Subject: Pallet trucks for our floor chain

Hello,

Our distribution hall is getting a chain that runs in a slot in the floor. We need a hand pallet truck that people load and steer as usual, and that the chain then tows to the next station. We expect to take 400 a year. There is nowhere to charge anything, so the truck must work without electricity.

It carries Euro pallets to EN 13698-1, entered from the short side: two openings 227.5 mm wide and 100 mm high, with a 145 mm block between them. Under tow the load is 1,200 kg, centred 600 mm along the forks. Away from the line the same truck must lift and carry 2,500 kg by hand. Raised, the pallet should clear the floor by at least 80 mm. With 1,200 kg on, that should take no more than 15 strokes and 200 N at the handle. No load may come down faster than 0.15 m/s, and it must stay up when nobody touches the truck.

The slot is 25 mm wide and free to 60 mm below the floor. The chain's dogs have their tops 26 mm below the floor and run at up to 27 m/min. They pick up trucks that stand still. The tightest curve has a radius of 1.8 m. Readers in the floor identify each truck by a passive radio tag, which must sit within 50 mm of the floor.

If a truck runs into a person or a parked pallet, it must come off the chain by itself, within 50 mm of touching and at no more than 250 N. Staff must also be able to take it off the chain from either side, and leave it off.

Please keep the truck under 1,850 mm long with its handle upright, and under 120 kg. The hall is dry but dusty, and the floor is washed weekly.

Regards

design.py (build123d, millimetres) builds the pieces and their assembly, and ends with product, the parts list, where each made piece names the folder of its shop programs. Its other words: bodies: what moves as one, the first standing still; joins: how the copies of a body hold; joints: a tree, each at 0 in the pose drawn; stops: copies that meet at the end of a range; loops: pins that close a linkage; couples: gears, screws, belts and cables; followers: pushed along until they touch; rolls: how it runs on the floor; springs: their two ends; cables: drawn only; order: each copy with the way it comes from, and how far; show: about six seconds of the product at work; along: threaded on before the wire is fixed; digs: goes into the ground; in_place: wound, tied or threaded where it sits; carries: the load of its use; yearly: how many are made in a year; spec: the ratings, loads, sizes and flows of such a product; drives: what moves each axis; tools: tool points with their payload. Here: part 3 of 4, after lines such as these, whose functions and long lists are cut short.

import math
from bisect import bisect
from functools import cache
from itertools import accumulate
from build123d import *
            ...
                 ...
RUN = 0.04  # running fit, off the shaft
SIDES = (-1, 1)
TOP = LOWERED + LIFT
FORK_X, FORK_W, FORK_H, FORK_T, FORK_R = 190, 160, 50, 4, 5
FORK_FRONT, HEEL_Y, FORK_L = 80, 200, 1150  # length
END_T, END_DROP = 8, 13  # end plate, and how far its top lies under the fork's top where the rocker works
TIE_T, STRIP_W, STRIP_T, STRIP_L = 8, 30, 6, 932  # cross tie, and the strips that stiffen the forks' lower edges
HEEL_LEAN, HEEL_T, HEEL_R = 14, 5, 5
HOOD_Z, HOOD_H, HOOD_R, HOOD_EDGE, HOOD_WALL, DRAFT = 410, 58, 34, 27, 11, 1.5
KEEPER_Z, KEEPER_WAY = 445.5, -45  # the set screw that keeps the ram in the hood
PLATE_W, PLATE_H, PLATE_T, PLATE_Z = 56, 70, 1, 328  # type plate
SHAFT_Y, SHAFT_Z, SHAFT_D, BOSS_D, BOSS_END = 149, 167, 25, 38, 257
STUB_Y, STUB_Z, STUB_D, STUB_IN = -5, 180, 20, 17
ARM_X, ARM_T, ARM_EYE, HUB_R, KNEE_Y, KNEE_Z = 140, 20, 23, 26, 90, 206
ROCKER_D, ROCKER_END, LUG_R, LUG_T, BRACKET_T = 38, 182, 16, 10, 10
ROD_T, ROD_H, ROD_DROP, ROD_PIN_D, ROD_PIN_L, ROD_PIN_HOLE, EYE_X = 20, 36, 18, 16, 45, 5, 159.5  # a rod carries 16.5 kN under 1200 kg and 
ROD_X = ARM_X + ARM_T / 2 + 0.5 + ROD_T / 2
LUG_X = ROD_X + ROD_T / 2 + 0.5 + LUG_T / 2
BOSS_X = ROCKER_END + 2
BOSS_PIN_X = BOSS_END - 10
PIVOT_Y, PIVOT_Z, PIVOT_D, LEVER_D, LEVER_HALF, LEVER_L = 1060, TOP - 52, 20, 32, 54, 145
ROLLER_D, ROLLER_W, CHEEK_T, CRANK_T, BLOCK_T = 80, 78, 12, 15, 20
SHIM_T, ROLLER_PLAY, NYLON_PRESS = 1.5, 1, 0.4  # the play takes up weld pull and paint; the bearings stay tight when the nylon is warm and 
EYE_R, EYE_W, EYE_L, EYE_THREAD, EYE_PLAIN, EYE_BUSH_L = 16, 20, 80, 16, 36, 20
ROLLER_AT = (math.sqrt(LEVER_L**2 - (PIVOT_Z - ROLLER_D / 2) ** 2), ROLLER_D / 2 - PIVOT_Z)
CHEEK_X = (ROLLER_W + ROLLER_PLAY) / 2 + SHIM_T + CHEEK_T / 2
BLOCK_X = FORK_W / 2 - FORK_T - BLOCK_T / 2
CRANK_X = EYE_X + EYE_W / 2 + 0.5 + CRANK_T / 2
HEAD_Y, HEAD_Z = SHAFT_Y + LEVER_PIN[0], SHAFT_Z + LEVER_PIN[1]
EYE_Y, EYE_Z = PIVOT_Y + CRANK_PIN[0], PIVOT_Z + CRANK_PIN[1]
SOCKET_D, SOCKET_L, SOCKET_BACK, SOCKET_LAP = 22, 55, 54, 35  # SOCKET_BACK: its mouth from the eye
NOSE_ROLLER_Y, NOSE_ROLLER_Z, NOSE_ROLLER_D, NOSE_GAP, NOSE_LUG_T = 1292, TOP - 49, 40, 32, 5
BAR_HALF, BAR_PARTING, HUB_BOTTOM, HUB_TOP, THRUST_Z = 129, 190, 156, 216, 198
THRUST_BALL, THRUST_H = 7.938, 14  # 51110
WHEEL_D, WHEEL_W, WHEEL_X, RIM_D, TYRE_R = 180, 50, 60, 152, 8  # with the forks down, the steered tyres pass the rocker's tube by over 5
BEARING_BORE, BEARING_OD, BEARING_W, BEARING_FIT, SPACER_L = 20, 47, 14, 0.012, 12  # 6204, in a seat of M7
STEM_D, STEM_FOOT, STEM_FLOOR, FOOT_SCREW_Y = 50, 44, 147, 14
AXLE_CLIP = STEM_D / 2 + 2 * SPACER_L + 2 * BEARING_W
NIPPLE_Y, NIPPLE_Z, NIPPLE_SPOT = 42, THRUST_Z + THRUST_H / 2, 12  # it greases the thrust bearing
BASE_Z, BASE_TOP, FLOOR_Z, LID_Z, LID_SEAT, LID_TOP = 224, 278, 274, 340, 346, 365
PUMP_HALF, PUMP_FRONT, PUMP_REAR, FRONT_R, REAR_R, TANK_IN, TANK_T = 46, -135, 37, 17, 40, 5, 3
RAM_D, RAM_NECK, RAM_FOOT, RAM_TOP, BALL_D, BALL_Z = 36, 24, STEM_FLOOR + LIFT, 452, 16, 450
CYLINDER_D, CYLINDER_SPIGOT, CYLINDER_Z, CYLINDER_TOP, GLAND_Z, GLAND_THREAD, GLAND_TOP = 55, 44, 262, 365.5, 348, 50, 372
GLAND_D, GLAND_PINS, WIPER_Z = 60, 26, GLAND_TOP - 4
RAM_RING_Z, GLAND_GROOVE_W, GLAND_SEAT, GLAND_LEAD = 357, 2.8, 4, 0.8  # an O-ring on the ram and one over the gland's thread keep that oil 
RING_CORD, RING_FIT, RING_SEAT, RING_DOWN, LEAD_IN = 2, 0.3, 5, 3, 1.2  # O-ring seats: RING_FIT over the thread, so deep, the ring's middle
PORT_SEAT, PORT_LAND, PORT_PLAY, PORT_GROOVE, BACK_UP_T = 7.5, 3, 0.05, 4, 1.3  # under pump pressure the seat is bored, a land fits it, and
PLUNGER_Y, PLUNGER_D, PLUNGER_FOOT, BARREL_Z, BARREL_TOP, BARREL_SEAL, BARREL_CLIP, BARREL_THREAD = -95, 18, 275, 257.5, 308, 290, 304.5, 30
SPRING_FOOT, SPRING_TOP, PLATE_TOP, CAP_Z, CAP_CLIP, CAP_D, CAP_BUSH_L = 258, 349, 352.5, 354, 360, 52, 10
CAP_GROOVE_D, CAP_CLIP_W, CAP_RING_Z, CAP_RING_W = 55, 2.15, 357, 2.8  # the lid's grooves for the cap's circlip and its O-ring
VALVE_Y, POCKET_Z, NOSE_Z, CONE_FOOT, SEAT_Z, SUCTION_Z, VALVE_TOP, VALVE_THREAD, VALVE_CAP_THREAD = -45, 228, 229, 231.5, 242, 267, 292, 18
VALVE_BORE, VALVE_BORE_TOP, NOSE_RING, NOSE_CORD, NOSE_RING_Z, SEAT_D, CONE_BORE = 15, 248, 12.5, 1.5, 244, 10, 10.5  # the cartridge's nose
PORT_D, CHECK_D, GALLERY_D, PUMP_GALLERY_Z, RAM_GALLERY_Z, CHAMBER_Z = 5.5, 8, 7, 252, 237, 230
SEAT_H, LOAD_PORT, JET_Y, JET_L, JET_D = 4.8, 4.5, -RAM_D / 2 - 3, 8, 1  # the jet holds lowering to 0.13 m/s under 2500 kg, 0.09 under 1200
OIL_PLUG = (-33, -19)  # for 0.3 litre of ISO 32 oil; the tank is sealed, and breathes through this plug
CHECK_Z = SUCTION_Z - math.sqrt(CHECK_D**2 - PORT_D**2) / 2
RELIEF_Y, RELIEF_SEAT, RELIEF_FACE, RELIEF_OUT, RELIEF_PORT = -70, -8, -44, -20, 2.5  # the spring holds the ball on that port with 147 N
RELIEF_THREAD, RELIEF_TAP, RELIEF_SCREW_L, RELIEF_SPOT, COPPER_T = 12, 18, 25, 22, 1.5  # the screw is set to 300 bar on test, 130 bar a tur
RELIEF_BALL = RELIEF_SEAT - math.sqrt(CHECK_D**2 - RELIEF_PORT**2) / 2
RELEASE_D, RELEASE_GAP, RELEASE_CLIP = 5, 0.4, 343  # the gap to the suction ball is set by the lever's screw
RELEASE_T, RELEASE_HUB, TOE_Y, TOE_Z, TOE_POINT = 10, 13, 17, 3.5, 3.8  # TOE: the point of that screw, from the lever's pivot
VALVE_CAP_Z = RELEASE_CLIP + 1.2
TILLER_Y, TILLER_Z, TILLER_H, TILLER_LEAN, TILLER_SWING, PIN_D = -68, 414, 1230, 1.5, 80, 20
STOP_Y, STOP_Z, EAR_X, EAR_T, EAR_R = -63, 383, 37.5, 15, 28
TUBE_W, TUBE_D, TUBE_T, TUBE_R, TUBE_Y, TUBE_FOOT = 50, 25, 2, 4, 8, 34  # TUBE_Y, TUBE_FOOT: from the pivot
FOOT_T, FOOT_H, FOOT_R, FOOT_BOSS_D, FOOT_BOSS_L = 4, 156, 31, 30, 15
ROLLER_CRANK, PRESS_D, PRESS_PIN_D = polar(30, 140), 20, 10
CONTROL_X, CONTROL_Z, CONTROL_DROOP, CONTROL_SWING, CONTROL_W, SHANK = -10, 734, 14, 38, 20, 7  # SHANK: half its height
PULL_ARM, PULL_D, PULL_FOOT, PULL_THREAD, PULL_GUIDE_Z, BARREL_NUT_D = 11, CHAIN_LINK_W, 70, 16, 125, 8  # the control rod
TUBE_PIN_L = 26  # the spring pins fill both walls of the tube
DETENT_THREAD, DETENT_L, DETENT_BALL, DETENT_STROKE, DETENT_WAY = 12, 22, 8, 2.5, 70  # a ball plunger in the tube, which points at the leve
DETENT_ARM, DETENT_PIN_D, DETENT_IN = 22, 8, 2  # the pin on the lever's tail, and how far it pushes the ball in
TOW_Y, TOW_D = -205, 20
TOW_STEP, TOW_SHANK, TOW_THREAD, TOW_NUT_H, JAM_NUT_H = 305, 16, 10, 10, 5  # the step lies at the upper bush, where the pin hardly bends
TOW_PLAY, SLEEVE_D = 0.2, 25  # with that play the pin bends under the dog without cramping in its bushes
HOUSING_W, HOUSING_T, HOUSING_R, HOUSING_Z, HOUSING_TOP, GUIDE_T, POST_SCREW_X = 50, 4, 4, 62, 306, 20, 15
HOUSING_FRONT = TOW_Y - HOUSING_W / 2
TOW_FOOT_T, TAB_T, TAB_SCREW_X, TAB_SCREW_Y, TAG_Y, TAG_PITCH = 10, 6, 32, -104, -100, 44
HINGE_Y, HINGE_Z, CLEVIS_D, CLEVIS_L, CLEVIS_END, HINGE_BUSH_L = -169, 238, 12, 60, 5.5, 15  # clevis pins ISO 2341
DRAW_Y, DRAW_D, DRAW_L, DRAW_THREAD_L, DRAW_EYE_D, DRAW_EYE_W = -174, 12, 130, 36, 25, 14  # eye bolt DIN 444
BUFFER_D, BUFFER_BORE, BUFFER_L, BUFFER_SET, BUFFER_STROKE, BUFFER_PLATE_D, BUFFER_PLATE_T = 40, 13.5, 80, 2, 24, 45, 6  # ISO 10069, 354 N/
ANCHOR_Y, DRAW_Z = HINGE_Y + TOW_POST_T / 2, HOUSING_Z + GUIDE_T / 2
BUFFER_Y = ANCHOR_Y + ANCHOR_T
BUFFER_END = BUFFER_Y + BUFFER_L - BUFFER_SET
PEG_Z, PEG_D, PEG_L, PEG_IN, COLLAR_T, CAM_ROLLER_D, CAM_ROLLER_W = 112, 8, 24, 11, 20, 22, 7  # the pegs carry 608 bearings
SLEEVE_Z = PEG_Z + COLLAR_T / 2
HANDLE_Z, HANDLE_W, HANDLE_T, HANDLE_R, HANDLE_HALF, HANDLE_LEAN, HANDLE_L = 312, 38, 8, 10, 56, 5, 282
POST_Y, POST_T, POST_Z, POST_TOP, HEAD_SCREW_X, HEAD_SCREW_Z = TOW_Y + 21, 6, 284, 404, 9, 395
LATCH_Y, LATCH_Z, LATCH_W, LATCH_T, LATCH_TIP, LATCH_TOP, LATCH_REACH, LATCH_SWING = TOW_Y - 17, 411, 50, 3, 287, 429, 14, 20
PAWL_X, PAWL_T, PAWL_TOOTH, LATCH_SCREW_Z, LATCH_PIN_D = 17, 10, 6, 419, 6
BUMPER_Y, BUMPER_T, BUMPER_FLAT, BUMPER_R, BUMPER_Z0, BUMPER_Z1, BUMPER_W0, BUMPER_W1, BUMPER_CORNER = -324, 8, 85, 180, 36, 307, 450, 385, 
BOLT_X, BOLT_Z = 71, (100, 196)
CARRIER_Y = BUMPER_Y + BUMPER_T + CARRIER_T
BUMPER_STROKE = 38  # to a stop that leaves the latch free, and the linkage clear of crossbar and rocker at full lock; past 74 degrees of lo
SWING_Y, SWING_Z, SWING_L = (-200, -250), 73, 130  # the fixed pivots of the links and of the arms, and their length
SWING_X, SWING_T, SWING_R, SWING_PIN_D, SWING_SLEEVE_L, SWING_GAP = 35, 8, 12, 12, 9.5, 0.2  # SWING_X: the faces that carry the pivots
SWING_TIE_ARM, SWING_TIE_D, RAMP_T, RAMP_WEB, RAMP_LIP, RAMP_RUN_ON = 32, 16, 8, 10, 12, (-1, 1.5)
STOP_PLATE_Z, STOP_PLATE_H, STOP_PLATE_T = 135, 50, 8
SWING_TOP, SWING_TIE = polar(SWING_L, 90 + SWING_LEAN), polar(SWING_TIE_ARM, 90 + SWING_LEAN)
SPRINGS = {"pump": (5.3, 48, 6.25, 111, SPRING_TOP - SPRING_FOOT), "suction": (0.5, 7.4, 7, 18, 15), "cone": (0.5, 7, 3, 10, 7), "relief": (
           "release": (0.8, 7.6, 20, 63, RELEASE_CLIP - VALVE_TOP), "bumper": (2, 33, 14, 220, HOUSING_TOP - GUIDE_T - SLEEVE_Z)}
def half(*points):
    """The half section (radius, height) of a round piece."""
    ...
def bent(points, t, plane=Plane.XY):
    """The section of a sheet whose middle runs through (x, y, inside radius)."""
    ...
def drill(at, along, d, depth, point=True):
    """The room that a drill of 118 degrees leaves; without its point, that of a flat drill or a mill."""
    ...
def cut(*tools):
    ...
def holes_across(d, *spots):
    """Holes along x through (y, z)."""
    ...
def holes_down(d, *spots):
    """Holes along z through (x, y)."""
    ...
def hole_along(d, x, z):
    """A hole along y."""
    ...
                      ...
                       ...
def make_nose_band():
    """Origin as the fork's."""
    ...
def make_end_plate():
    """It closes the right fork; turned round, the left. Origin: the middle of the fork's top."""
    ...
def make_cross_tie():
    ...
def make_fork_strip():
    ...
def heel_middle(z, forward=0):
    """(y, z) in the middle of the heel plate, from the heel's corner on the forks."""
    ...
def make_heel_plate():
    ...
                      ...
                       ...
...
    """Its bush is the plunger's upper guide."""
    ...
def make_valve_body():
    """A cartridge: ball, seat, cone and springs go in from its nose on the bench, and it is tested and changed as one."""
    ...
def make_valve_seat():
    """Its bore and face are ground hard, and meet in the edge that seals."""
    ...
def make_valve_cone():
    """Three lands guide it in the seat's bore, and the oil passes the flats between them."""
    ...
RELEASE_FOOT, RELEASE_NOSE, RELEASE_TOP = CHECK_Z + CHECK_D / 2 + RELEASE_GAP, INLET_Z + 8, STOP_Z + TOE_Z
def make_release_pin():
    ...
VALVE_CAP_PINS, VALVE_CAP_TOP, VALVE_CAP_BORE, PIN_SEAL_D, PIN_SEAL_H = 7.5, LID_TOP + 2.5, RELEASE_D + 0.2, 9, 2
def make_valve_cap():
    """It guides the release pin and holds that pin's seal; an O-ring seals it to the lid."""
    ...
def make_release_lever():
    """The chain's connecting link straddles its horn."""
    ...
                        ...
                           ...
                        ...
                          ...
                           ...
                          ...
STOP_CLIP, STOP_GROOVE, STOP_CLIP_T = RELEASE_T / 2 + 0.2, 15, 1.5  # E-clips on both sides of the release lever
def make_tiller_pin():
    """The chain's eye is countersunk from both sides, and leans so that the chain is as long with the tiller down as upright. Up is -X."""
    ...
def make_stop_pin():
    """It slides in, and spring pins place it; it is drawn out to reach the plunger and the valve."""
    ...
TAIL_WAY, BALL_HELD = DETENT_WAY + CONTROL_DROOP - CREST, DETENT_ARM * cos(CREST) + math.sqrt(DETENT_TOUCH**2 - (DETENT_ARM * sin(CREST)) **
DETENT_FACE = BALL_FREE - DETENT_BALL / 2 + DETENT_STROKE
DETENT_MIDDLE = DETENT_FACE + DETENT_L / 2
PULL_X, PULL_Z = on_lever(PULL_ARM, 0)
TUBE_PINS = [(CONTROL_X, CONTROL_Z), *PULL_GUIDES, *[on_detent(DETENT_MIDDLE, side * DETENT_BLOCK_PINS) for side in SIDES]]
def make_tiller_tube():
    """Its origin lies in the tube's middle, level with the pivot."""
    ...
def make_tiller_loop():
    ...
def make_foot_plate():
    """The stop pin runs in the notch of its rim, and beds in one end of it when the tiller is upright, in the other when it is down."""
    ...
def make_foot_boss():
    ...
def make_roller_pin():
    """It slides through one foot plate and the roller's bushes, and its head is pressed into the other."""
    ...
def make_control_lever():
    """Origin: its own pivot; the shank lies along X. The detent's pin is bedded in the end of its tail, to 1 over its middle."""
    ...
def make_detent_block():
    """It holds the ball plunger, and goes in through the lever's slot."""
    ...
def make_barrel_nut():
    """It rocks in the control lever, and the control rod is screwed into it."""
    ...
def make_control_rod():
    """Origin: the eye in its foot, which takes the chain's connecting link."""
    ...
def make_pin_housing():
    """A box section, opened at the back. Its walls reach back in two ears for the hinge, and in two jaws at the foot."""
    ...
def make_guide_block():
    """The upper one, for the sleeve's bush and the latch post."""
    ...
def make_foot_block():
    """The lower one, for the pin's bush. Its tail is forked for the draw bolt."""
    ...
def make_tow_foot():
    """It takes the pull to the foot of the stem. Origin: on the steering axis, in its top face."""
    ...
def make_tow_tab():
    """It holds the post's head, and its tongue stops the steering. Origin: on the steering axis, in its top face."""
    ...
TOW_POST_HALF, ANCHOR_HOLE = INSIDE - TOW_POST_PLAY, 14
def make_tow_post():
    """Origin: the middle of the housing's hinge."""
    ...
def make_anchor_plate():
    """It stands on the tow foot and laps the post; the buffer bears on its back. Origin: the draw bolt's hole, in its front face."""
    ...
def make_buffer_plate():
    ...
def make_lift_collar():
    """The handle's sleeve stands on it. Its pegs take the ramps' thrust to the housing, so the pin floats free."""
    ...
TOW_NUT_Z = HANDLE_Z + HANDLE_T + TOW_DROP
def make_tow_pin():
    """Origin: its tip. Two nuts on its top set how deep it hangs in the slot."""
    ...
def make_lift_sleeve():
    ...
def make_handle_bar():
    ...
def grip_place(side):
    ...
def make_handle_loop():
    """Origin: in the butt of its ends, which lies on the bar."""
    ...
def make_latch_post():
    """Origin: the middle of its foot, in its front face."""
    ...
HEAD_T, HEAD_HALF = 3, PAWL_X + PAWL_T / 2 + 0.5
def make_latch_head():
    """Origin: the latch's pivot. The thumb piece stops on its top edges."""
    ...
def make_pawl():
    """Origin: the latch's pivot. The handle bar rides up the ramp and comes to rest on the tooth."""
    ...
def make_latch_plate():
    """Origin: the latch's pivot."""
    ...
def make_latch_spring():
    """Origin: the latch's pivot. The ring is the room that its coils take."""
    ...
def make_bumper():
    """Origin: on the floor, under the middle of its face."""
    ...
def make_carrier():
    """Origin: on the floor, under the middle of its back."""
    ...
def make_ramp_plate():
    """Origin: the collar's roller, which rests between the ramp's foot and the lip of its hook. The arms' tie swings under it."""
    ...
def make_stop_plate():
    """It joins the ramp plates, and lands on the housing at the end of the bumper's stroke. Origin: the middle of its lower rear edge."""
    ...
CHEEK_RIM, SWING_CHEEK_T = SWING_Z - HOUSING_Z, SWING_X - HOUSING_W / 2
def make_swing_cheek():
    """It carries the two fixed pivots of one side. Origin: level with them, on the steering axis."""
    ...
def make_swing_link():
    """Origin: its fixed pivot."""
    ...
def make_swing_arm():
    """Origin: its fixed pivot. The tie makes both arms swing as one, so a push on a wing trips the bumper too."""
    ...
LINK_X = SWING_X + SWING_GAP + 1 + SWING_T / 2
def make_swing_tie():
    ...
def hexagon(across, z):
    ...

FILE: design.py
@cache
def make_cap_screw(d, length):
    """ISO 4762"""
    head, key = {4: (7, 3), 5: (8.5, 4), 6: (10, 5), 10: (16, 8)}[d]
    with BuildPart() as screw:
        revolve(half((0, -length), (d / 2, -length, -0.5), (d / 2, 0), (head / 2, 0), (head / 2, d, -d / 10), (0, d)), Axis.Z)
        extrude(hexagon(key, d), -0.55 * d, mode=Mode.SUBTRACT)
    return screw.part


@cache
def make_button_screw(d, length):
    """ISO 7380"""
    head, key, high = {5: (9.5, 3, 2.75), 8: (14, 5, 4.4)}[d]
    with BuildPart() as screw:
        revolve(half((0, -length), (d / 2, -length, -0.6), (d / 2, 0), (head / 2, 0), (head / 2, 0.15 * high), (0.38 * head, 0.78 * high, 0.3 * head), (0.22 * head, high), (0, high)), Axis.Z)
        extrude(hexagon(key, high), -0.6 * high, mode=Mode.SUBTRACT)
    return screw.part


@cache
def make_sunk_screw(d, length):
    """ISO 10642"""
    with BuildPart() as screw:
        revolve(half((0, -length), (d / 2, -length, -0.8), (d / 2, -0.62 * d), (1.12 * d, 0), (0, 0)), Axis.Z)
        extrude(hexagon(0.625 * d, 0), -0.44 * d, mode=Mode.SUBTRACT)
    return screw.part


@cache
def make_hex_bolt(d, length):
    """ISO 4017"""
    across, high = {8: (13, 5.3)}[d]
    with BuildPart() as bolt:
        extrude(hexagon(across, 0), high)
        revolve(half((0, 0), (0.6 * across, 0), (0.6 * across, high, -0.1 * across), (0, high)), Axis.Z, mode=Mode.INTERSECT)
        revolve(half((0, -length), (d / 2, -length, -0.6), (d / 2, 0), (0, 0)), Axis.Z)
    return bolt.part


@cache
def make_set_screw(d, length):
    """ISO 4026"""
    with BuildPart() as screw:
        revolve(half((0, -length), (d / 2, -length, -0.6), (d / 2, 0), (0, 0)), Axis.Z)
        extrude(hexagon(d / 2, 0), -0.39 * length, mode=Mode.SUBTRACT)
    return screw.part


@cache
def make_nut(d, across, high, insert=0):
    """ISO 4035, or ISO 7040 with its insert"""
    with BuildPart() as nut:
        extrude(hexagon(across, 0), high)
        revolve(half((0, 0), (0.6 * across, 0, -0.1 * across), (0.6 * across, high, -0.1 * across), (0, high)), Axis.Z, mode=Mode.INTERSECT)
        if insert:
            revolve(half((0, high), (0.47 * across, high), (0.47 * across, high + insert, -0.9), (0, high + insert)), Axis.Z)
        holes_down(d, (0, 0))
    return nut.part


@cache
def make_flange_nut():
    """DIN 6923 M10"""
    with BuildPart() as nut:
        add(make_nut(TOW_THREAD, 15, TOW_NUT_H))
        revolve(half((TOW_THREAD / 2, 0), (10.9, 0), (10.9, 1.5), (7.4, 3), (TOW_THREAD / 2, 3)), Axis.Z)
    return nut.part


@cache
def make_ring(bore, outside, high, edge=0):
    """Washers, shims, copper and back-up rings, the buffer and a bearing's inner ring"""
    with BuildPart() as ring:
        revolve(half((bore / 2, 0, -edge), (outside / 2, 0, -edge), (outside / 2, high, -edge), (bore / 2, high, -edge)), Axis.Z)
    return ring.part


@cache
def make_back_up_ring(bore, outside):
    with BuildPart() as ring:
        add(make_ring(bore, outside, BACK_UP_T))
        with Locations(Location((outside / 2, 0, BACK_UP_T / 2), (60, 0, 0))):  # its scarf cut
            Box(2 * (outside - bore), 0.1, 10, mode=Mode.SUBTRACT)
    return ring.part


@cache
def make_bearing_outer(seal, bore, outside, wide):
    """With its seals, which reach in to that diameter."""
    with BuildPart() as ring:
        revolve(half((seal / 2, 0.3), (bore / 2, 0.3), (bore / 2, 0), (outside / 2, 0, -0.3), (outside / 2, wide, -0.3), (bore / 2, wide), (bore / 2, wide - 0.3), (seal / 2, wide - 0.3)), Axis.Z)
    return ring.part


@cache
def make_dowel(d, length):
    with BuildPart() as dowel:
        revolve(pin_section(d, 0, length, d / 10), Axis.Z)
    return dowel.part


@cache
def make_ball(d):
    with BuildPart() as ball:
        Sphere(d / 2)
    return ball.part


@cache
def make_o_ring(bore, cord):
    with BuildPart() as ring:
        Torus((bore + cord) / 2, cord / 2)
    return ring.part


@cache
def make_e_clip(groove, outside, t, gap):
    """DIN 6799"""
    with BuildPart() as clip:
        revolve(half((groove / 2, 0), (outside / 2, 0), (outside / 2, t), (groove / 2, t)), Axis.Z)
        Box(outside, gap, 3 * t, align=(Align.MIN, Align.CENTER, Align.CENTER), mode=Mode.SUBTRACT)
    return clip.part


@cache
def make_lever_clip():
    """DIN 6799 15: three tongues on a springy back"""
    with BuildPart() as clip:
        add(make_e_clip(STOP_GROOVE, 29, STOP_CLIP_T, 12.6))
        with BuildSketch():
            for side in SIDES:
                SlotArc(Edge.make_three_point_arc(*[polar(8.5, side * a) for a in (100, 120, 140)]), 6.5)
        extrude(amount=STOP_CLIP_T, mode=Mode.SUBTRACT)
    return clip.part


@cache
def make_spring_pin(d, length):
    """ISO 8752"""
    wall, taper = {4: (0.8, 0.75), 5: (1, 1), 6: (1.2, 1.3), 8: (1.5, 1.8)}[d]
    r = d / 2
    with BuildPart() as pin:
        revolve(half((r - wall, 0), (r - wall / 2, 0), (r, -taper), (r, taper - length), (r - wall / 2, -length), (r - wall, -length)), Axis.Z)
        Box(0.12 * d, d, 2 * length, align=(Align.CENTER, Align.MAX, Align.CENTER), mode=Mode.SUBTRACT)
    return pin.part


@cache
def make_shaft_circlip(d):
    """DIN 471"""
    t, lug, b, hole, wide, groove, gap = {18: (1.2, 3.9, 2.4, 2, 4, 17, 3.6), 20: (1.2, 4, 2.6, 2, 4, 19, 3.6), 50: (2, 6.9, 5.1, 2.5, 5, 47, 6.3)}[d]
    inner, across = groove / 2, gap / 2 + wide / 2
    with BuildPart() as ring:
        with BuildSketch() as flat:
            with Locations((0, 0.2 * b)):
                Circle(inner + 0.8 * b)
            with Locations((-across, -0.6 * inner), (across, -0.6 * inner)):
                Rectangle(wide, inner + lug, align=(Align.CENTER, Align.MAX))
            Circle(inner + lug, mode=Mode.INTERSECT)
            Circle(inner, mode=Mode.SUBTRACT)
            Rectangle(gap, inner + 2 * lug, align=(Align.CENTER, Align.MAX), mode=Mode.SUBTRACT)
            fillet(flat.vertices(), 0.15 * b)
            down = math.sqrt((inner + lug - hole) ** 2 - across**2)
            with Locations((-across, -down), (across, -down)):
                Circle(hole / 2, mode=Mode.SUBTRACT)
        extrude(amount=t)
    return ring.part

@cache
def make_bore_circlip(d):
    """DIN 472"""
    t, lug, b, hole, groove, gap = {26: (1.2, 4.7, 2.8, 2, 27.2, 5.3), 52: (2, 6.7, 4.7, 2.5, 55, 7.6)}[d]
    outer = groove / 2
    reach, across = outer - lug + hole, gap / 2 + hole
    turn = math.asin(across / reach)
    with BuildPart() as ring:
        with BuildSketch() as flat:
            Circle(outer + b)
            with Locations((0, -0.2 * b)):
                Circle(outer - 0.8 * b, mode=Mode.SUBTRACT)
            with Locations(Location((0, 0, 0), (0, 0, math.degrees(turn)))):
                with Locations((-gap / 4, -outer)):
                    Rectangle(2 * hole + gap / 2, 2 * lug)
            mirror(about=Plane.YZ)
            Circle(outer, mode=Mode.INTERSECT)
            Rectangle(gap, 2 * outer, align=(Align.CENTER, Align.MAX), mode=Mode.SUBTRACT)
            fillet(flat.vertices(), 0.2 * b)
            with Locations(*[(side * across, -reach * math.cos(turn)) for side in SIDES]):
                Circle(hole / 2, mode=Mode.SUBTRACT)
        extrude(amount=t)
    return ring.part


@cache
def make_wrapped_bush(bore, outside, length):
    wall, r = (outside - bore) / 2, outside / 2
    lead = 1 if wall > 1 else 0.6
    with BuildPart() as bush:
        revolve(half((bore / 2, 0, -0.2 * wall), (r - lead * tan(20), 0), (r, lead), (r, length - lead), (r - lead * tan(20), length), (bore / 2, length, -0.2 * wall)), Axis.Z)
        Box(0.1 + 0.008 * outside, outside, 3 * length, align=(Align.CENTER, Align.MAX, Align.CENTER), mode=Mode.SUBTRACT)
    return bush.part


@cache
def make_flanged_bush(bore, wall=1.5, length=20, flange=5):
    r = bore / 2 + wall
    with BuildPart() as bush:
        revolve(half((bore / 2, -length), (r - 0.6 * tan(20), -length), (r, 0.6 - length), (r, 0), (bore / 2 + flange, 0), (bore / 2 + flange, wall), (bore / 2, wall, 0.9 * wall)), Axis.Z)
        Box(0.1 + 0.016 * r, 2 * bore, 3 * length, align=(Align.CENTER, Align.MAX, Align.CENTER), mode=Mode.SUBTRACT)
    return bush.part


@cache
def make_rod_seal(bore, outside, high):
    r, w = bore / 2, (outside - bore) / 2
    with BuildPart() as seal:
        revolve(half(*[(r + u * w, v * high, *more) for u, v, *more in ((0.5, 0.55, 0.1 * w), (0.3, 1), (0.12, 1), (0, 0.82), (0.05, 0.4), (0.02, 0.06), (0.07, 0), (0.93, 0), (0.98, 0.06), (0.95, 0.4), (1, 0.82), (0.88, 1), (0.7, 1))]), Axis.Z)
    return seal.part


@cache
def make_wiper(bore):
    r = bore / 2
    with BuildPart() as wiper:
        revolve(half((r + 1, 0), (r + 4, 0), (r + 4, 4), (r + 2, 4), (r + 0.8, 5.5), (r, 5.5), (r, 4.5), (r + 1, 2.5)), Axis.Z)
    return wiper.part


@cache
def make_thrust_washer(bore, outside):
    with BuildPart() as washer:
        high = (THRUST_H - 0.55 * THRUST_BALL) / 2
        revolve(half((bore / 2, 0, 0.6), (outside / 2, 0, 0.6), (outside / 2, high), (bore / 2, high)), Axis.Z)
        with Locations((0, 0, THRUST_H / 2 + 0.02 * THRUST_BALL - 0.02)):
            Torus(30, 0.52 * THRUST_BALL, mode=Mode.SUBTRACT)
    return washer.part


@cache
def make_thrust_balls():
    with BuildPart() as balls:
        Cylinder(30 + 0.58 * THRUST_BALL, 0.35 * THRUST_BALL)
        Cylinder(30 - 0.58 * THRUST_BALL, THRUST_H, mode=Mode.SUBTRACT)
        with PolarLocations(30, 21):
            Sphere(THRUST_BALL / 2)
    return balls.part


@cache
def make_taper_plug():
    with BuildPart() as plug:
        revolve(half((0, -8), (3.875, -8, -0.6), (4.125, 0, -0.6), (0, 0)), Axis.Z)
        extrude(hexagon(4, 0), -4, mode=Mode.SUBTRACT)
    return plug.part


@cache
def make_jet():
    with BuildPart() as jet:
        add(make_set_screw(6, JET_L))
        holes_down(JET_D, (0, 0))
    return jet.part


@cache
def make_cap_nut():
    """DIN 917 M12 x 1.5"""
    with BuildPart() as nut:
        extrude(hexagon(18, 0), 16)
        revolve(half((0, 0), (10.8, 0, -1.8), (10.8, 13), (8, 15), (3, 16), (0, 16)), Axis.Z, mode=Mode.INTERSECT)
        cut(drill((0, 0, 0), (0, 0, 1), RELIEF_THREAD, 13, False))
    return nut.part


@cache
def make_grease_nipple():
    """DIN 71412 A M6"""
    with BuildPart() as nipple:
        revolve(half((1.25, -5.5), (3, -5.5, -0.6), (3, 3), (2.45, 4.4), (2.45, 5.8), (3.25, 6.8), (3.25, 7.9), (1.6, 10.5), (1, 10.5), (1, 10), (0, 10), (0, 3), (1.25, 3)), Axis.Z)
        with BuildSketch():
            RegularPolygon(3.5, 6, major_radius=False, rotation=30)
            Circle(1.25, mode=Mode.SUBTRACT)
        extrude(amount=3)
        with Locations((0, 0, 9.6)):
            Sphere(0.9)  # the ball that closes it
    return nipple.part


@cache
def make_detent_body():
    r, lip = DETENT_BALL / 2, 0.5
    with BuildPart() as body:
        revolve(half((0, -DETENT_L), (DETENT_THREAD / 2, -DETENT_L, -1), (DETENT_THREAD / 2, 0, -1), (r - 0.1, 0), (r - 0.1, -lip), (r + 0.05, -lip), (r + 0.05, -0.6 * DETENT_L), (0, -0.6 * DETENT_L)), Axis.Z)
        with Locations((0, 0, -DETENT_L)):
            Box(2 * DETENT_THREAD, 2, 5, mode=Mode.SUBTRACT)
    return body.part


@cache
def make_breather():
    """Its membrane lies across the bore, and the holes under its roof lead to it."""
    with BuildPart() as plug:
        extrude(hexagon(11, 0), 5)
        revolve(half((0, 0), (6.6, 0), (6.6, 5, -1.2), (0, 5)), Axis.Z, mode=Mode.INTERSECT)
        revolve(half((0, -8), (4, -8, -0.6), (4, 0), (0, 0)), Axis.Z)
        cut(drill((0, 0, -8), (0, 0, 1), 4, 11.5, False))
        hole_along(1.5, 0, 2.5)
    return plug.part


@cache
def make_pin_seal():
    r = RELEASE_D / 2
    with BuildPart() as seal:
        revolve(half((r + 1, 0), (PIN_SEAL_D / 2, 0), (PIN_SEAL_D / 2, PIN_SEAL_H), (r + 0.4, PIN_SEAL_H), (r - 0.1, 0.6), (r + 0.3, 0.3), (r + 0.8, 1.4), (r + 1, 1.4)), Axis.Z)
    return seal.part


@cache
def make_draw_bolt():
    """DIN 444. Origin: the eye, whose axis is X; the shank points down."""
    with BuildPart() as bolt:
        Sphere(DRAW_EYE_D / 2)
        Box(DRAW_EYE_W, DRAW_EYE_D + 1, DRAW_EYE_D + 1, mode=Mode.INTERSECT)
        revolve(half((0, -DRAW_L), (DRAW_D / 2, -DRAW_L, -1.2), (DRAW_D / 2, 0), (0, 0)), Axis.Z)
        holes_across(CLEVIS_D, (0, 0))
    return bolt.part


@cache
def make_clevis_pin():
    """ISO 2341 B"""
    r = (CLEVIS_D - RUN) / 2
    with BuildPart() as pin:
        revolve(half((0, -CLEVIS_L), (r - 1.2, -CLEVIS_L), (r, 3 - CLEVIS_L), (r, 0), (10, 0), (10, 4, -1.6), (0, 4)), Axis.Z)
        holes_across(3.2, (0, CLEVIS_END - CLEVIS_L))
    return pin.part


@cache
def make_split_pin():
    """ISO 1234 3.2 x 20, opened. Origin: the middle of the clevis pin, whose axis is Y."""
    wire, r = 1.4, CLEVIS_D / 2
    with BuildPart() as pin:
        with BuildSketch(Plane.XZ):
            with Locations((0, r + 3)):
                Circle(2 * wire)
            for side in SIDES:
                add(bent([(side * 0.72, r + 2), (side * 0.72, -r - 2.5, 2), (side * 6.5, -r - 6)], wire - 0.05))
            with Locations((0, r + 3)):
                Circle(wire, mode=Mode.SUBTRACT)
        extrude(amount=wire / 2, both=True)
    return pin.part


@cache
def make_tag():
    with BuildPart() as tag:
        with BuildSketch():
            RectangleRounded(28, TAG_PITCH + 14, 6)
        extrude(amount=-6)
        holes_down(4.5, *[(0, side * TAG_PITCH / 2) for side in SIDES])
    return tag.part


# ---------------------------------------------------------------- places
ALONG_X, AGAINST_X, ALONG_Y, AGAINST_Y, UPSIDE = Rot(0, 90, 0), Rot(0, -90, 0), Rot(-90, 0, 0), Rot(90, 0, 0), Rot(180, 0, 0)


def outward(side, x, y, z):
    """A piece's z points away from the truck's middle, on that side."""
    return Pos(side * x, y, z) * Rot(0, side * 90, 0)


TILLER = Pos(0, TILLER_Y, TILLER_Z) * Rot(-TILLER_LEAN, 0, 0) * Pos(0, TUBE_Y, 0)
CONTROL = TILLER * Pos(CONTROL_X, 0, CONTROL_Z) * Rot(0, CONTROL_DROOP, 0)
DETENT = TILLER * Pos(CONTROL_X, 0, CONTROL_Z) * Rot(0, 90 - DETENT_WAY, 0)  # its z runs from the lever's pivot along the ball plunger
AXLE_Z, ROLLER_Y = WHEEL_D / 2, PIVOT_Y + ROLLER_AT[0]
BEARINGS = [outward(s, WHEEL_X + x, 0, AXLE_Z) for s in SIDES for x in (HUB_IN, HUB_OUT - BEARING_W)] + [Pos(s * FORK_X, 0, 0) * outward(e, ROLLER_W / 2 - BEARING_W, ROLLER_Y, ROLLER_D / 2) for s in SIDES for e in SIDES]
PAIRS = [(s, e) for s in SIDES for e in SIDES]
CAM_ROLLERS = [outward(s, SWING_X - (RAMP_T + CAM_ROLLER_W) / 2, TOW_Y, PEG_Z) for s in SIDES]
PIVOTS = [outward(s, SWING_X, y + u, SWING_Z + v) for u, v in ((0, 0), SWING_TOP) for y in SWING_Y for s in SIDES]  # four fixed, then four on the ramp plates; in each four the links' come first
RELIEF_FRONT = RELIEF_BALL - math.sqrt(CHECK_D**2 - (SPRINGS["relief"][1] - 2 * SPRINGS["relief"][0]) ** 2) / 2  # the ends of its spring
RELIEF_BACK, PLUG_PROUD = RELIEF_FRONT - SPRINGS["relief"][4], 1.5
CLEVISES = [Pos(0, HINGE_Y, HINGE_Z), Pos(0, DRAW_Y, DRAW_Z)]
KEEPER = Pos(*polar(32.5, KEEPER_WAY), KEEPER_Z) * Rot(0, 0, KEEPER_WAY) * ALONG_X
PRESS_Y, PRESS_Z = TILLER_Y + ROLLER_CRANK[0], TILLER_Z + ROLLER_CRANK[1]
FOOT_X, GUIDE_Z, PRESS_BUSH_L = TUBE_W / 2 + FOOT_T / 2, HOUSING_TOP - GUIDE_T, 15
FOOT_BOSS_X = EAR_X - EAR_T / 2 - 0.5 - FOOT_BOSS_L

if __name__ == "__main__":
    assembly = Compound(children=[
        Pos(0, 0, BAR_PARTING) * make_crossbar(),  # Crossbar-1
        Pos(0, 0, HUB_BOTTOM + 1) * make_wrapped_bush(STEM_D, STEM_BUSH_D, STEM_BUSH_L),  # Stem bush-1
        *[outward(s, BAR_HALF - 15.5, STUB_Y, STUB_Z) * make_wrapped_bush(STUB_D, STUB_D + 3, 15) for s in SIDES],  # Stub bush
        Pos(0, NIPPLE_Y, NIPPLE_Z) * ALONG_Y * make_grease_nipple(),  # Grease nipple-1
        Pos(0, 0, THRUST_Z) * make_thrust_washer(52, 70),  # Thrust housing washer-1
        Pos(0, 0, THRUST_Z + THRUST_H / 2) * make_thrust_balls(),  # Thrust balls-1
        Pos(0, 0, THRUST_Z + THRUST_H) * UPSIDE * make_thrust_washer(50, 69.8),  # Thrust shaft washer-1

        Pos(-FORK_X, 0, TOP) * make_fork_left(),  # Fork left-1
        Pos(FORK_X, 0, TOP) * make_fork_right(),  # Fork right-1
        *[Pos(s * FORK_X, 0, TOP) * make_nose_band() for s in SIDES],  # Nose band
        *[Pos(s * FORK_X, FORK_FRONT + END_T / 2, TOP) * Rot(0, 0, 90 - 90 * s) * make_end_plate() for s in SIDES],  # End plate
        *[Pos(s * FORK_X + e * (FORK_W / 2 - FORK_T - STRIP_W / 2), FORK_FRONT + END_T + 4, TOP - FORK_H) * make_fork_strip() for s, e in PAIRS],  # Fork strip
        Pos(0, HEEL_Y, TOP) * make_cross_tie(),  # Cross tie-1
        Pos(0, HEEL_Y, TOP) * make_heel_plate(),  # Heel plate-1
        Pos(0, 0, TOP) * make_side_left(),  # Side left-1
        Pos(0, 0, TOP) * make_side_right(),  # Side right-1
        Pos(0, 0, HOOD_Z) * make_hood(),  # Hood-1
        *[Pos(s * (BOSS_X + 1 + BRACKET_T / 2), SHAFT_Y, SHAFT_Z) * make_shaft_bracket() for s in SIDES],  # Shaft bracket
        *[outward(s, BOSS_X, SHAFT_Y, SHAFT_Z) * make_shaft_boss() for s in SIDES],  # Shaft boss
        *[Pos(s * FORK_X + e * BLOCK_X, PIVOT_Y, PIVOT_Z) * make_pivot_block() for s, e in PAIRS],  # Pivot block
        *[Pos(s * FORK_X + e * (NOSE_GAP + NOSE_LUG_T) / 2, NOSE_ROLLER_Y, NOSE_ROLLER_Z) * make_nose_lug() for s, e in PAIRS],  # Nose lug
        Pos(0, HEEL_Y + heel_middle(PLATE_Z - TOP, HEEL_T / 2)[0], PLATE_Z) * Rot(90 + HEEL_LEAN, 0, 0) * make_type_plate(),  # Type plate-1
        KEEPER * make_set_screw(6, 20),  # Ram keeper-1
        Pos(0, SHAFT_Y, SHAFT_Z) * ALONG_X * make_rocker_shaft(),  # Rocker shaft-1
        *[Pos(s * BOSS_PIN_X, SHAFT_Y - 20, SHAFT_Z) * AGAINST_Y * make_spring_pin(6, 40) for s in SIDES],  # Spring pin 6x40
        *[outward(s, ARM_X, STUB_Y, STUB_Z) * Pos(-s * 20, 0, 0) * Rot(0, -s * 90, 0) * make_spring_pin(6, 40) for s in SIDES],  # Spring pin 6x40
        *[outward(s, FORK_X, PIVOT_Y, PIVOT_Z) * make_pivot_pin() for s in SIDES],  # Pivot pin
        *[Pos(s * FORK_X + e * BLOCK_X, PIVOT_Y, PIVOT_Z - 18) * UPSIDE * make_spring_pin(5, 40) for s, e in PAIRS],  # Spring pin 5x40
        *[Pos(s * (FORK_X + CHEEK_X), ROLLER_Y, ROLLER_D / 2 + 20) * make_spring_pin(5, 40) for s in SIDES],  # Spring pin 5x40
        *[Pos(s * EAR_X, y - 20, z) * AGAINST_Y * make_spring_pin(5, 40) for y, z in ((TILLER_Y, TILLER_Z), (STOP_Y, STOP_Z)) for s in SIDES],  # Spring pin 5x40
        *[outward(s, FORK_X, NOSE_ROLLER_Y, NOSE_ROLLER_Z) * make_nose_sleeve() for s in SIDES],  # Nose sleeve
        *[outward(s, FORK_X, NOSE_ROLLER_Y, NOSE_ROLLER_Z) * make_nose_roller() for s in SIDES],  # Nose roller
        *[outward(s, FORK_X + NOSE_GAP / 2 + NOSE_LUG_T, NOSE_ROLLER_Y, NOSE_ROLLER_Z) * Rot(0, 0, 30) * make_hex_bolt(8, 55) for s in SIDES],  # Nose bolt
        *[outward(s, FORK_X - NOSE_GAP / 2 - NOSE_LUG_T, NOSE_ROLLER_Y, NOSE_ROLLER_Z) * UPSIDE * Rot(0, 0, 30) * make_nut(8, 13, 6.8, 2.4) for s in SIDES],  # Lock nut
        *[Pos(s * BOLT_X, CARRIER_Y, z) * ALONG_Y * make_nut(8, 13, 6.8, 2.4) for s in SIDES for z in BOLT_Z],  # Lock nut

        Pos(0, SHAFT_Y, SHAFT_Z) * ALONG_X * make_rocker_tube(),  # Rocker tube-1
        *[Pos(s * ARM_X, SHAFT_Y, SHAFT_Z) * make_rocker_arm() for s in SIDES],  # Rocker arm
        *[Pos(s * LUG_X, SHAFT_Y, SHAFT_Z) * make_rocker_lug() for s in SIDES],  # Rocker lug
        *[outward(s, ROCKER_END, SHAFT_Y, SHAFT_Z) * make_flanged_bush(SHAFT_D) for s in SIDES],  # Rocker bush
        *[outward(s, ARM_X, STUB_Y, STUB_Z) * make_stub_pin() for s in SIDES],  # Stub pin
        *[outward(s, LUG_X, HEAD_Y, HEAD_Z) * make_rod_pin() for s in SIDES],  # Rod pin
        *[outward(s, CRANK_X, EYE_Y, EYE_Z) * make_rod_pin() for s in SIDES],  # Rod pin
        *[Pos(s * LUG_X, HEAD_Y - 15, HEAD_Z) * AGAINST_Y * make_spring_pin(4, 30) for s in SIDES],  # Spring pin 4x30
        *[Pos(s * CRANK_X, EYE_Y - 15, EYE_Z) * AGAINST_Y * make_spring_pin(4, 30) for s in SIDES],  # Spring pin 4x30
        *[Pos(s * ROD_X, HEAD_Y, HEAD_Z) * make_push_rod() for s in SIDES],  # Push rod
        *[outward(s, ROD_X - ROD_T / 2, HEAD_Y, HEAD_Z) * make_wrapped_bush(ROD_PIN_D, ROD_PIN_D + 2, ROD_T) for s in SIDES],  # Rod bush
        *[Pos(s * EYE_X, EYE_Y - SOCKET_BACK, EYE_Z) * ALONG_Y * make_rod_socket() for s in SIDES],  # Rod socket
        *[Pos(s * EYE_X, EYE_Y - SOCKET_BACK, EYE_Z) * ALONG_Y * Rot(0, 0, 30) * make_nut(EYE_THREAD, 24, 8) for s in SIDES],  # Rod nut
        *[Pos(s * EYE_X, EYE_Y, EYE_Z) * ALONG_Y * make_eye_bolt() for s in SIDES],  # Eye bolt
        *[outward(s, EYE_X - EYE_BUSH_L / 2, EYE_Y, EYE_Z) * make_wrapped_bush(ROD_PIN_D, ROD_PIN_D + 2, EYE_BUSH_L) for s in SIDES],  # Eye bush
        *[outward(s, FORK_X, PIVOT_Y, PIVOT_Z) * make_lever_tube() for s in SIDES],  # Lever tube
        *[Pos(s * (FORK_X - CHEEK_X), PIVOT_Y, PIVOT_Z) * make_inner_cheek() for s in SIDES],  # Inner cheek
        *[Pos(s * (FORK_X + CHEEK_X), PIVOT_Y, PIVOT_Z) * make_outer_cheek() for s in SIDES],  # Outer cheek
        *[Pos(s * CRANK_X, PIVOT_Y, PIVOT_Z) * make_crank_lug() for s in SIDES],  # Crank lug
        *[Pos(s * FORK_X, 0, 0) * outward(e, LEVER_HALF, PIVOT_Y, PIVOT_Z) * make_flanged_bush(PIVOT_D) for s, e in PAIRS],  # Lever bush
        *[outward(s, FORK_X, ROLLER_Y, ROLLER_D / 2) * make_roller_axle() for s in SIDES],  # Roller axle
        *[outward(s, FORK_X, ROLLER_Y, ROLLER_D / 2) * make_load_roller() for s in SIDES],  # Load roller
        *[outward(s, FORK_X, ROLLER_Y, ROLLER_D / 2) * make_roller_spacer() for s in SIDES],  # Roller spacer
        *[Pos(s * FORK_X, 0, 0) * outward(e, ROLLER_W / 2, ROLLER_Y, ROLLER_D / 2) * make_ring(BEARING_BORE + 0.06, 28, SHIM_T) for s, e in PAIRS],  # Shim ring

        *[place * make_ring(BEARING_BORE, 28.6, BEARING_W) for place in BEARINGS],  # Bearing inner
        *[place * make_bearing_outer(29, 40, BEARING_OD, BEARING_W) for place in BEARINGS],  # Bearing outer
        *[outward(s, WHEEL_X, 0, AXLE_Z) * make_wheel_centre() for s in SIDES],  # Wheel centre
        *[outward(s, WHEEL_X, 0, AXLE_Z) * make_tyre() for s in SIDES],  # Tyre
        *[outward(s, STEM_D / 2 + SPACER_L / 2 + x, 0, AXLE_Z) * make_wheel_spacer() for s in SIDES for x in (0, SPACER_L + BEARING_W)],  # Wheel spacer
        Pos(0, 0, AXLE_Z) * ALONG_X * make_wheel_axle(),  # Wheel axle-1
        Pos(0, -25, AXLE_Z) * AGAINST_Y * make_spring_pin(8, 50),  # Spring pin 8x50-1
        *[outward(s, AXLE_CLIP, 0, AXLE_Z) * make_shaft_circlip(20) for s in SIDES],  # Circlip 20

        Pos(0, 0, STEM_FOOT) * make_stem(),  # Stem-1
        Pos(0, 0, STEM_CLIP + 0.1) * make_shaft_circlip(50),  # Circlip 50-1
        Pos(0, 0, BASE_Z) * make_pump_base(),  # Pump base-1
        *[Pos(0, 0, (FLOOR_Z + LID_SEAT) / 2) * Rot(0, 90 - 90 * s, 0) * make_tank_half() for s in SIDES],  # Tank half
        Pos(0, 0, LID_Z) * make_pump_lid(),  # Pump lid-1
        *[Pos(s * EAR_X, TILLER_Y, TILLER_Z) * make_ear() for s in SIDES],  # Ear
        Pos(0, 0, CYLINDER_Z) * make_cylinder(),  # Cylinder-1
        Pos(0, 0, LID_TOP - RING_DOWN) * make_o_ring(CYLINDER_D, RING_CORD),  # Lid O-ring-1
        Pos(0, 0, GLAND_Z) * UPSIDE * make_rod_seal(RAM_D, RAM_D + 10, 7),  # Ram seal-1
        Pos(0, 0, GLAND_Z) * make_gland_nut(),  # Gland nut-1
        Pos(0, 0, RAM_RING_Z) * make_o_ring(RAM_D, RING_CORD),  # Ram O-ring-1
        Pos(0, 0, CYLINDER_TOP - (GLAND_SEAT + GLAND_LEAD) / 2) * make_o_ring(47, RING_CORD),  # Gland O-ring-1
        Pos(0, 0, WIPER_Z) * make_wiper(RAM_D),  # Ram wiper-1
        Pos(0, 0, RAM_FOOT) * make_ram_piston(),  # Ram piston-1
        Pos(0, 0, BALL_Z) * make_ball(BALL_D),  # Ram ball-1
        Pos(0, PLUNGER_Y, BARREL_Z) * make_pump_barrel(),  # Pump barrel-1
        Pos(0, PLUNGER_Y, PORT_RING_Z) * make_o_ring(27, RING_CORD),  # Barrel O-ring-1
        Pos(0, PLUNGER_Y, BACK_UP_Z) * make_back_up_ring(27, BARREL_THREAD + RING_FIT),  # Barrel back-up ring-1
        Pos(0, PLUNGER_Y, BARREL_SEAL + 6) * UPSIDE * make_rod_seal(PLUNGER_D, PLUNGER_D + 8, 5),  # Plunger seal-1
        Pos(0, PLUNGER_Y, (BARREL_SEAL + 6 + BARREL_CLIP) / 2) * make_guide_ring(),  # Guide ring-1
        Pos(0, PLUNGER_Y, BARREL_CLIP) * make_bore_circlip(26),  # Bore circlip 26-1
        Pos(0, PLUNGER_Y, PLUNGER_FOOT) * make_plunger(),  # Plunger-1
        Pos(0, PLUNGER_Y, SPRING_TOP) * make_spring_plate(),  # Spring plate-1
        Pos(0, PLUNGER_Y, PLATE_TOP) * make_shaft_circlip(18),  # Circlip 18-1
        Pos(0, PLUNGER_Y, SPRING_FOOT) * make_pump_spring(),  # Pump spring-1
        Pos(0, PLUNGER_Y, CAP_Z) * make_plunger_cap(),  # Plunger cap-1
        Pos(0, PLUNGER_Y, CAP_RING_Z) * make_o_ring(CAP_D, RING_CORD),  # Plunger cap O-ring-1
        Pos(0, PLUNGER_Y, CAP_Z) * make_wrapped_bush(PLUNGER_D, PLUNGER_D + 2, CAP_BUSH_L),  # Plunger bush-1
        Pos(0, PLUNGER_Y, CAP_Z + CAP_BUSH_L) * make_wiper(PLUNGER_D),  # Plunger wiper-1
        Pos(0, PLUNGER_Y, CAP_CLIP + 0.05) * make_bore_circlip(52),  # Bore circlip 52-1
        Pos(0, VALVE_Y, (NOSE_Z + CONE_FOOT) / 2) * make_valve_ring(),  # Valve ring-1
        Pos(0, VALVE_Y, CONE_FOOT) * make_cone_spring(),  # Cone spring-1
        Pos(0, VALVE_Y, SEAT_Z) * make_valve_cone(),  # Valve cone-1
        Pos(0, VALVE_Y, SEAT_Z) * make_valve_seat(),  # Valve seat-1
        Pos(0, VALVE_Y, SEAT_Z + SEAT_H) * make_suction_spring(),  # Suction spring-1
        Pos(0, VALVE_Y, CHECK_Z) * make_ball(CHECK_D),  # Valve ball-1
        Pos(RELIEF_BALL, RELIEF_Y, PUMP_GALLERY_Z) * make_ball(CHECK_D),  # Valve ball-2
        Pos(0, VALVE_Y, NOSE_Z) * make_valve_body(),  # Valve body-1
        Pos(0, VALVE_Y, PORT_RING_Z) * make_o_ring(15, RING_CORD),  # Valve O-ring-1
        Pos(0, VALVE_Y, BACK_UP_Z) * make_back_up_ring(15, VALVE_THREAD + RING_FIT),  # Valve back-up ring-1
        Pos(0, VALVE_Y, NOSE_RING_Z) * make_o_ring(NOSE_RING, NOSE_CORD),  # Nose O-ring-1
        Pos(0, VALVE_Y, RELEASE_FOOT) * make_release_pin(),  # Release pin-1
        Pos(0, VALVE_Y, RELEASE_CLIP) * make_e_clip(4, 9, 0.7, 3.3),  # E-clip-1
        Pos(0, VALVE_Y, VALVE_TOP) * make_release_spring(),  # Release spring-1
        Pos(0, VALVE_Y, VALVE_CAP_Z) * make_valve_cap(),  # Valve cap-1
        Pos(0, VALVE_Y, LID_TOP - RING_DOWN) * make_o_ring(21, RING_CORD),  # Valve cap O-ring-1
        Pos(0, VALVE_Y, VALVE_CAP_TOP - PIN_SEAL_H) * make_pin_seal(),  # Release seal-1
        Pos(RELIEF_BACK, RELIEF_Y, PUMP_GALLERY_Z) * ALONG_X * make_relief_spring(),  # Relief spring-1
        Pos(RELIEF_FACE, RELIEF_Y, PUMP_GALLERY_Z) * AGAINST_X * make_ring(12.2, 16, COPPER_T, 0.1),  # Copper ring-1
        Pos(RELIEF_BACK - RELIEF_SCREW_L, RELIEF_Y, PUMP_GALLERY_Z) * AGAINST_X * make_set_screw(RELIEF_THREAD, RELIEF_SCREW_L),  # Relief screw-1
        Pos(RELIEF_FACE - COPPER_T, RELIEF_Y, PUMP_GALLERY_Z) * AGAINST_X * make_cap_nut(),  # Relief cap-1
        Pos(0, PUMP_FRONT - PLUG_PROUD, PUMP_GALLERY_Z) * AGAINST_Y * make_taper_plug(),  # Gallery plug-1
        Pos(0, PUMP_REAR + PLUG_PROUD, RAM_GALLERY_Z) * ALONG_Y * make_taper_plug(),  # Gallery plug-2
        Pos(*OIL_PLUG, LID_TOP) * make_breather(),  # Oil plug-1
        Pos(0, JET_Y, RAM_GALLERY_Z) * ALONG_Y * make_jet(),  # Lowering jet-1
        Pos(0, STOP_Y, STOP_Z) * ALONG_X * make_stop_pin(),  # Stop pin-1
        *[outward(s, STOP_CLIP, STOP_Y, STOP_Z) * Rot(0, 0, 90 - 90 * s) * make_lever_clip() for s in SIDES],  # Lever clip

        Pos(0, STOP_Y, STOP_Z) * make_release_lever(),  # Release lever-1
        Pos(0, STOP_Y + TOE_Y, RELEASE_TOP + 16) * make_set_screw(5, 16),  # Release screw-1
        Pos(0, STOP_Y + TOE_Y, STOP_Z + RELEASE_HUB) * make_nut(5, 8, 2.5),  # Release nut-1

        Pos(0, TILLER_Y, TILLER_Z) * ALONG_X * make_tiller_pin(),  # Tiller pin-1
        TILLER * make_tiller_tube(),  # Tiller tube-1
        TILLER * make_tiller_loop(),  # Tiller loop-1
        *[Pos(s * FOOT_X, TILLER_Y, TILLER_Z) * make_foot_plate() for s in SIDES],  # Foot plate
        *[outward(s, FOOT_BOSS_X, TILLER_Y, TILLER_Z) * make_foot_boss() for s in SIDES],  # Foot boss
        *[outward(s, FOOT_BOSS_X, TILLER_Y, TILLER_Z) * make_wrapped_bush(PIN_D, PIN_D + 3, FOOT_BOSS_L) for s in SIDES],  # Tiller bush
        Pos(0, PRESS_Y, PRESS_Z) * ALONG_X * make_pressure_roller(),  # Pressure roller-1
        *[outward(s, TUBE_W / 2 - 1 - PRESS_BUSH_L, PRESS_Y, PRESS_Z) * make_wrapped_bush(PRESS_PIN_D, PRESS_PIN_D + 2, PRESS_BUSH_L) for s in SIDES],  # Roller bush
        Pos(0, PRESS_Y, PRESS_Z) * ALONG_X * make_roller_pin(),  # Roller pin-1
        CONTROL * make_control_lever(),  # Control lever-1
        *[TILLER * Pos(x, -TUBE_PIN_L / 2, z) * AGAINST_Y * make_spring_pin(4, TUBE_PIN_L) for x, z in TUBE_PINS],  # Spring pin 4x26
        TILLER * Pos(PULL_X, 0, PULL_Z) * AGAINST_Y * make_barrel_nut(),  # Barrel nut-1
        TILLER * Pos(PULL_X, 0, PULL_FOOT) * make_control_rod(),  # Control rod-1
        CONTROL * Rot(0, -TAIL_WAY, 0) * Pos(DETENT_ARM, -CONTROL_W / 2, 0) * ALONG_Y * make_dowel(DETENT_PIN_D, CONTROL_W),  # Detent pin-1
        DETENT * Pos(0, 0, DETENT_MIDDLE) * make_detent_block(),  # Detent block-1
        DETENT * Pos(0, 0, DETENT_FACE) * UPSIDE * make_detent_body(),  # Detent body-1
        DETENT * Pos(0, 0, BALL_HELD) * make_ball(DETENT_BALL),  # Detent ball-1

        Pos(0, 0, STEM_FOOT) * make_tow_foot(),  # Tow foot-1
        Pos(0, 0, BASE_Z) * make_tow_tab(),  # Tow tab-1
        Pos(0, HINGE_Y, HINGE_Z) * make_tow_post(),  # Tow post-1
        Pos(0, ANCHOR_Y, DRAW_Z) * make_anchor_plate(),  # Anchor plate-1
        *[outward(s, TOW_POST_HALF - HINGE_BUSH_L, HINGE_Y, HINGE_Z) * make_wrapped_bush(CLEVIS_D, CLEVIS_D + 2, HINGE_BUSH_L) for s in SIDES],  # Hinge bush
        *[place * outward(1, HOUSING_W / 2, 0, 0) * make_clevis_pin() for place in CLEVISES],  # Clevis pin
        *[place * outward(-1, HOUSING_W / 2, 0, 0) * make_ring(13, 24, 2.5) for place in CLEVISES],  # Clevis washer
        *[place * Pos(HOUSING_W / 2 - CLEVIS_L + CLEVIS_END, 0, 0) * Rot(0, 0, 90) * make_split_pin() for place in CLEVISES],  # Split pin
        Pos(0, DRAW_Y, DRAW_Z) * AGAINST_Y * make_draw_bolt(),  # Draw bolt-1
        Pos(0, BUFFER_Y, DRAW_Z) * ALONG_Y * make_ring(BUFFER_BORE, BUFFER_D, BUFFER_L - BUFFER_SET),  # Buffer-1
        Pos(0, BUFFER_END, DRAW_Z) * ALONG_Y * make_buffer_plate(),  # Buffer plate-1
        Pos(0, BUFFER_END + BUFFER_PLATE_T, DRAW_Z) * ALONG_Y * make_nut(DRAW_D, 18, 10.8, 3.6),  # Draw nut-1
        Pos(0, TOW_Y, HOUSING_Z) * make_pin_housing(),  # Pin housing-1
        Pos(0, TOW_Y, GUIDE_Z) * make_guide_block(),  # Guide block-1
        Pos(0, TOW_Y, HOUSING_Z) * make_foot_block(),  # Foot block-1
        Pos(0, TOW_Y, GUIDE_Z) * make_wrapped_bush(SLEEVE_D, SLEEVE_D + 3, GUIDE_T),  # Sleeve bush-1
        Pos(0, TOW_Y, HOUSING_Z) * Rot(0, 0, 180) * make_wrapped_bush(TOW_D, TOW_D + 3, GUIDE_T),  # Guide bush-1
        *[Pos(s * (SWING_X - SWING_CHEEK_T / 2), 0, SWING_Z) * make_swing_cheek() for s in SIDES],  # Swing cheek
        *[Pos(0, s * FOOT_SCREW_Y, STEM_FOOT - TOW_FOOT_T) * UPSIDE * make_cap_screw(10, 20) for s in SIDES],  # Foot screw
        *[Pos(s * TAB_SCREW_X, TAB_SCREW_Y, BASE_Z - TAB_T) * UPSIDE * make_sunk_screw(8, 20) for s in SIDES],  # Tab screw
        Pos(0, TAG_Y, STEM_FOOT - TOW_FOOT_T) * make_tag(),  # Radio tag-1
        *[Pos(0, TAG_Y + s * TAG_PITCH / 2, STEM_FOOT - TOW_FOOT_T - 6) * UPSIDE * make_cap_screw(4, 12) for s in SIDES],  # Tag screw
        Pos(0, TOW_Y, PEG_Z) * make_lift_collar(),  # Lift collar-1
        *[outward(s, PEG_IN, TOW_Y, PEG_Z) * make_dowel(PEG_D, PEG_L) for s in SIDES],  # Peg
        *[place * make_ring(PEG_D, 12.5, CAM_ROLLER_W) for place in CAM_ROLLERS],  # Cam bearing inner
        *[place * make_bearing_outer(12.9, 18.5, CAM_ROLLER_D, CAM_ROLLER_W) for place in CAM_ROLLERS],  # Cam bearing outer
        Pos(0, TOW_Y, 0) * make_tow_pin(),  # Tow pin-1
        Pos(0, TOW_Y, TOW_NUT_Z) * make_flange_nut(),  # Adjusting nut-1
        Pos(0, TOW_Y, TOW_NUT_Z + TOW_NUT_H) * make_nut(TOW_THREAD, 16, JAM_NUT_H),  # Jam nut-1
        Pos(0, TOW_Y, SLEEVE_Z) * make_lift_sleeve(),  # Lift sleeve-1
        Pos(0, TOW_Y, HANDLE_Z) * make_handle_bar(),  # Handle bar-1
        *[Pos(0, TOW_Y, HANDLE_Z) * grip_place(s) * make_handle_loop() for s in SIDES],  # Handle loop
        Pos(0, POST_Y, POST_Z) * make_latch_post(),  # Latch post-1
        *[Pos(s * POST_SCREW_X, POST_Y + POST_T, HOUSING_TOP - GUIDE_T / 2) * ALONG_Y * make_cap_screw(6, 12) for s in SIDES],  # Post screw
        Pos(0, LATCH_Y, LATCH_Z) * make_latch_head(),  # Latch head-1
        *[Pos(s * HEAD_SCREW_X, POST_Y + POST_T + HEAD_T, HEAD_SCREW_Z) * ALONG_Y * make_button_screw(5, 8) for s in SIDES],  # Head screw
        Pos(25, LATCH_Y, LATCH_Z) * ALONG_X * make_spring_pin(LATCH_PIN_D, 50),  # Spring pin 6x50-1
        *[Pos(s * PAWL_X, LATCH_Y, LATCH_Z) * make_pawl() for s in SIDES],  # Pawl
        Pos(0, LATCH_Y, LATCH_Z) * make_latch_plate(),  # Latch plate-1
        Pos(0, LATCH_Y, LATCH_Z) * make_latch_spring(),  # Latch spring-1
        *[Pos(s * PAWL_X, HOUSING_FRONT - LATCH_T, LATCH_SCREW_Z) * AGAINST_Y * make_button_screw(5, 12) for s in SIDES],  # Latch screw
        Pos(0, BUMPER_Y, 0) * make_bumper(),  # Bumper-1
        Pos(0, CARRIER_Y, 0) * make_carrier(),  # Carrier-1
        *[Pos(s * (SWING_X - RAMP_T / 2), TOW_Y, PEG_Z) * make_ramp_plate() for s in SIDES],  # Ramp plate
        Pos(0, HOUSING_FRONT - BUMPER_STROKE, STOP_PLATE_Z) * make_stop_plate(),  # Stop plate-1
        *[Pos(s * LINK_X, SWING_Y[0], SWING_Z) * make_swing_link() for s in SIDES],  # Swing link
        *[Pos(s * LINK_X, SWING_Y[1], SWING_Z) * make_swing_arm() for s in SIDES],  # Swing arm
        Pos(0, SWING_Y[1] + SWING_TIE[0], SWING_Z + SWING_TIE[1]) * ALONG_X * make_swing_tie(),  # Swing tie-1
        *[place * Pos(0, 0, SWING_GAP + 1) * UPSIDE * make_flanged_bush(SWING_PIN_D, 1, SWING_T, 4) for place in PIVOTS],  # Swing bush
        *[place * Pos(0, 0, SWING_SLEEVE_L / 2) * make_swing_sleeve() for place in PIVOTS],  # Swing sleeve
        *[place * Pos(0, 0, SWING_SLEEVE_L) * make_ring(8.4, 16, 1.6) for place in PIVOTS],  # Swing washer
        *[place * Pos(0, 0, SWING_SLEEVE_L + 1.6) * make_hex_bolt(8, 20) for place in PIVOTS],  # Swing bolt
        Pos(0, TOW_Y, SLEEVE_Z) * make_bumper_spring(),  # Bumper spring-1
        *[Pos(s * BOLT_X, BUMPER_Y, z) * AGAINST_Y * make_ring(8.4, 16, 1.6) for s in SIDES for z in BOLT_Z],  # Bumper washer
        *[Pos(s * BOLT_X, BUMPER_Y - 1.6, z) * AGAINST_Y * make_button_screw(8, 25) for s in SIDES for z in BOLT_Z],  # Bumper screw
    ])

# ---------------------------------------------------------------- product
S355, S235, C45, FREE = "structural steel S355", "mild steel S235", "steel C45", "free-cutting steel 11SMnPb30"
ALLOY = "alloy steel 42CrMo4"  # bar and plate as sold, quenched and tempered
YELLOW, BLACK, BLUE, ZINC, BRIGHT = "#dfa313 paint", "#17171a paint", "#1d2a8c paint", "zinc steel", "bright steel"
UP, DOWN, LEFT, RIGHT, FRONT, REAR, ACROSS = [0, 0, 1], [0, 0, -1], [-1, 0, 0], [1, 0, 0], [0, -1, 0], [0, 1, 0], [1, 0, 0]
HANDS = [(1, "left", LEFT, RIGHT), (2, "right", RIGHT, LEFT)]  # copy number, name, outward, inward


def made(material, finish, *names, **threads):
    return {name: {"folder": name.lower().replace(" ", "_"), "material": material, "finish": finish, **threads} for name in names}


def unit(name, material, finish, grams, **more):
    return {"bought": name, "material": material, "finish": finish, "grams": grams, **more}


def thread(male, d, pitch, start, end, **more):
    return {"male": male, "d": d, "pitch": pitch, "from": list(start), "to": list(end), **more}


def n(name, *numbers):
    return [f"{name}-{k}" for k in numbers]
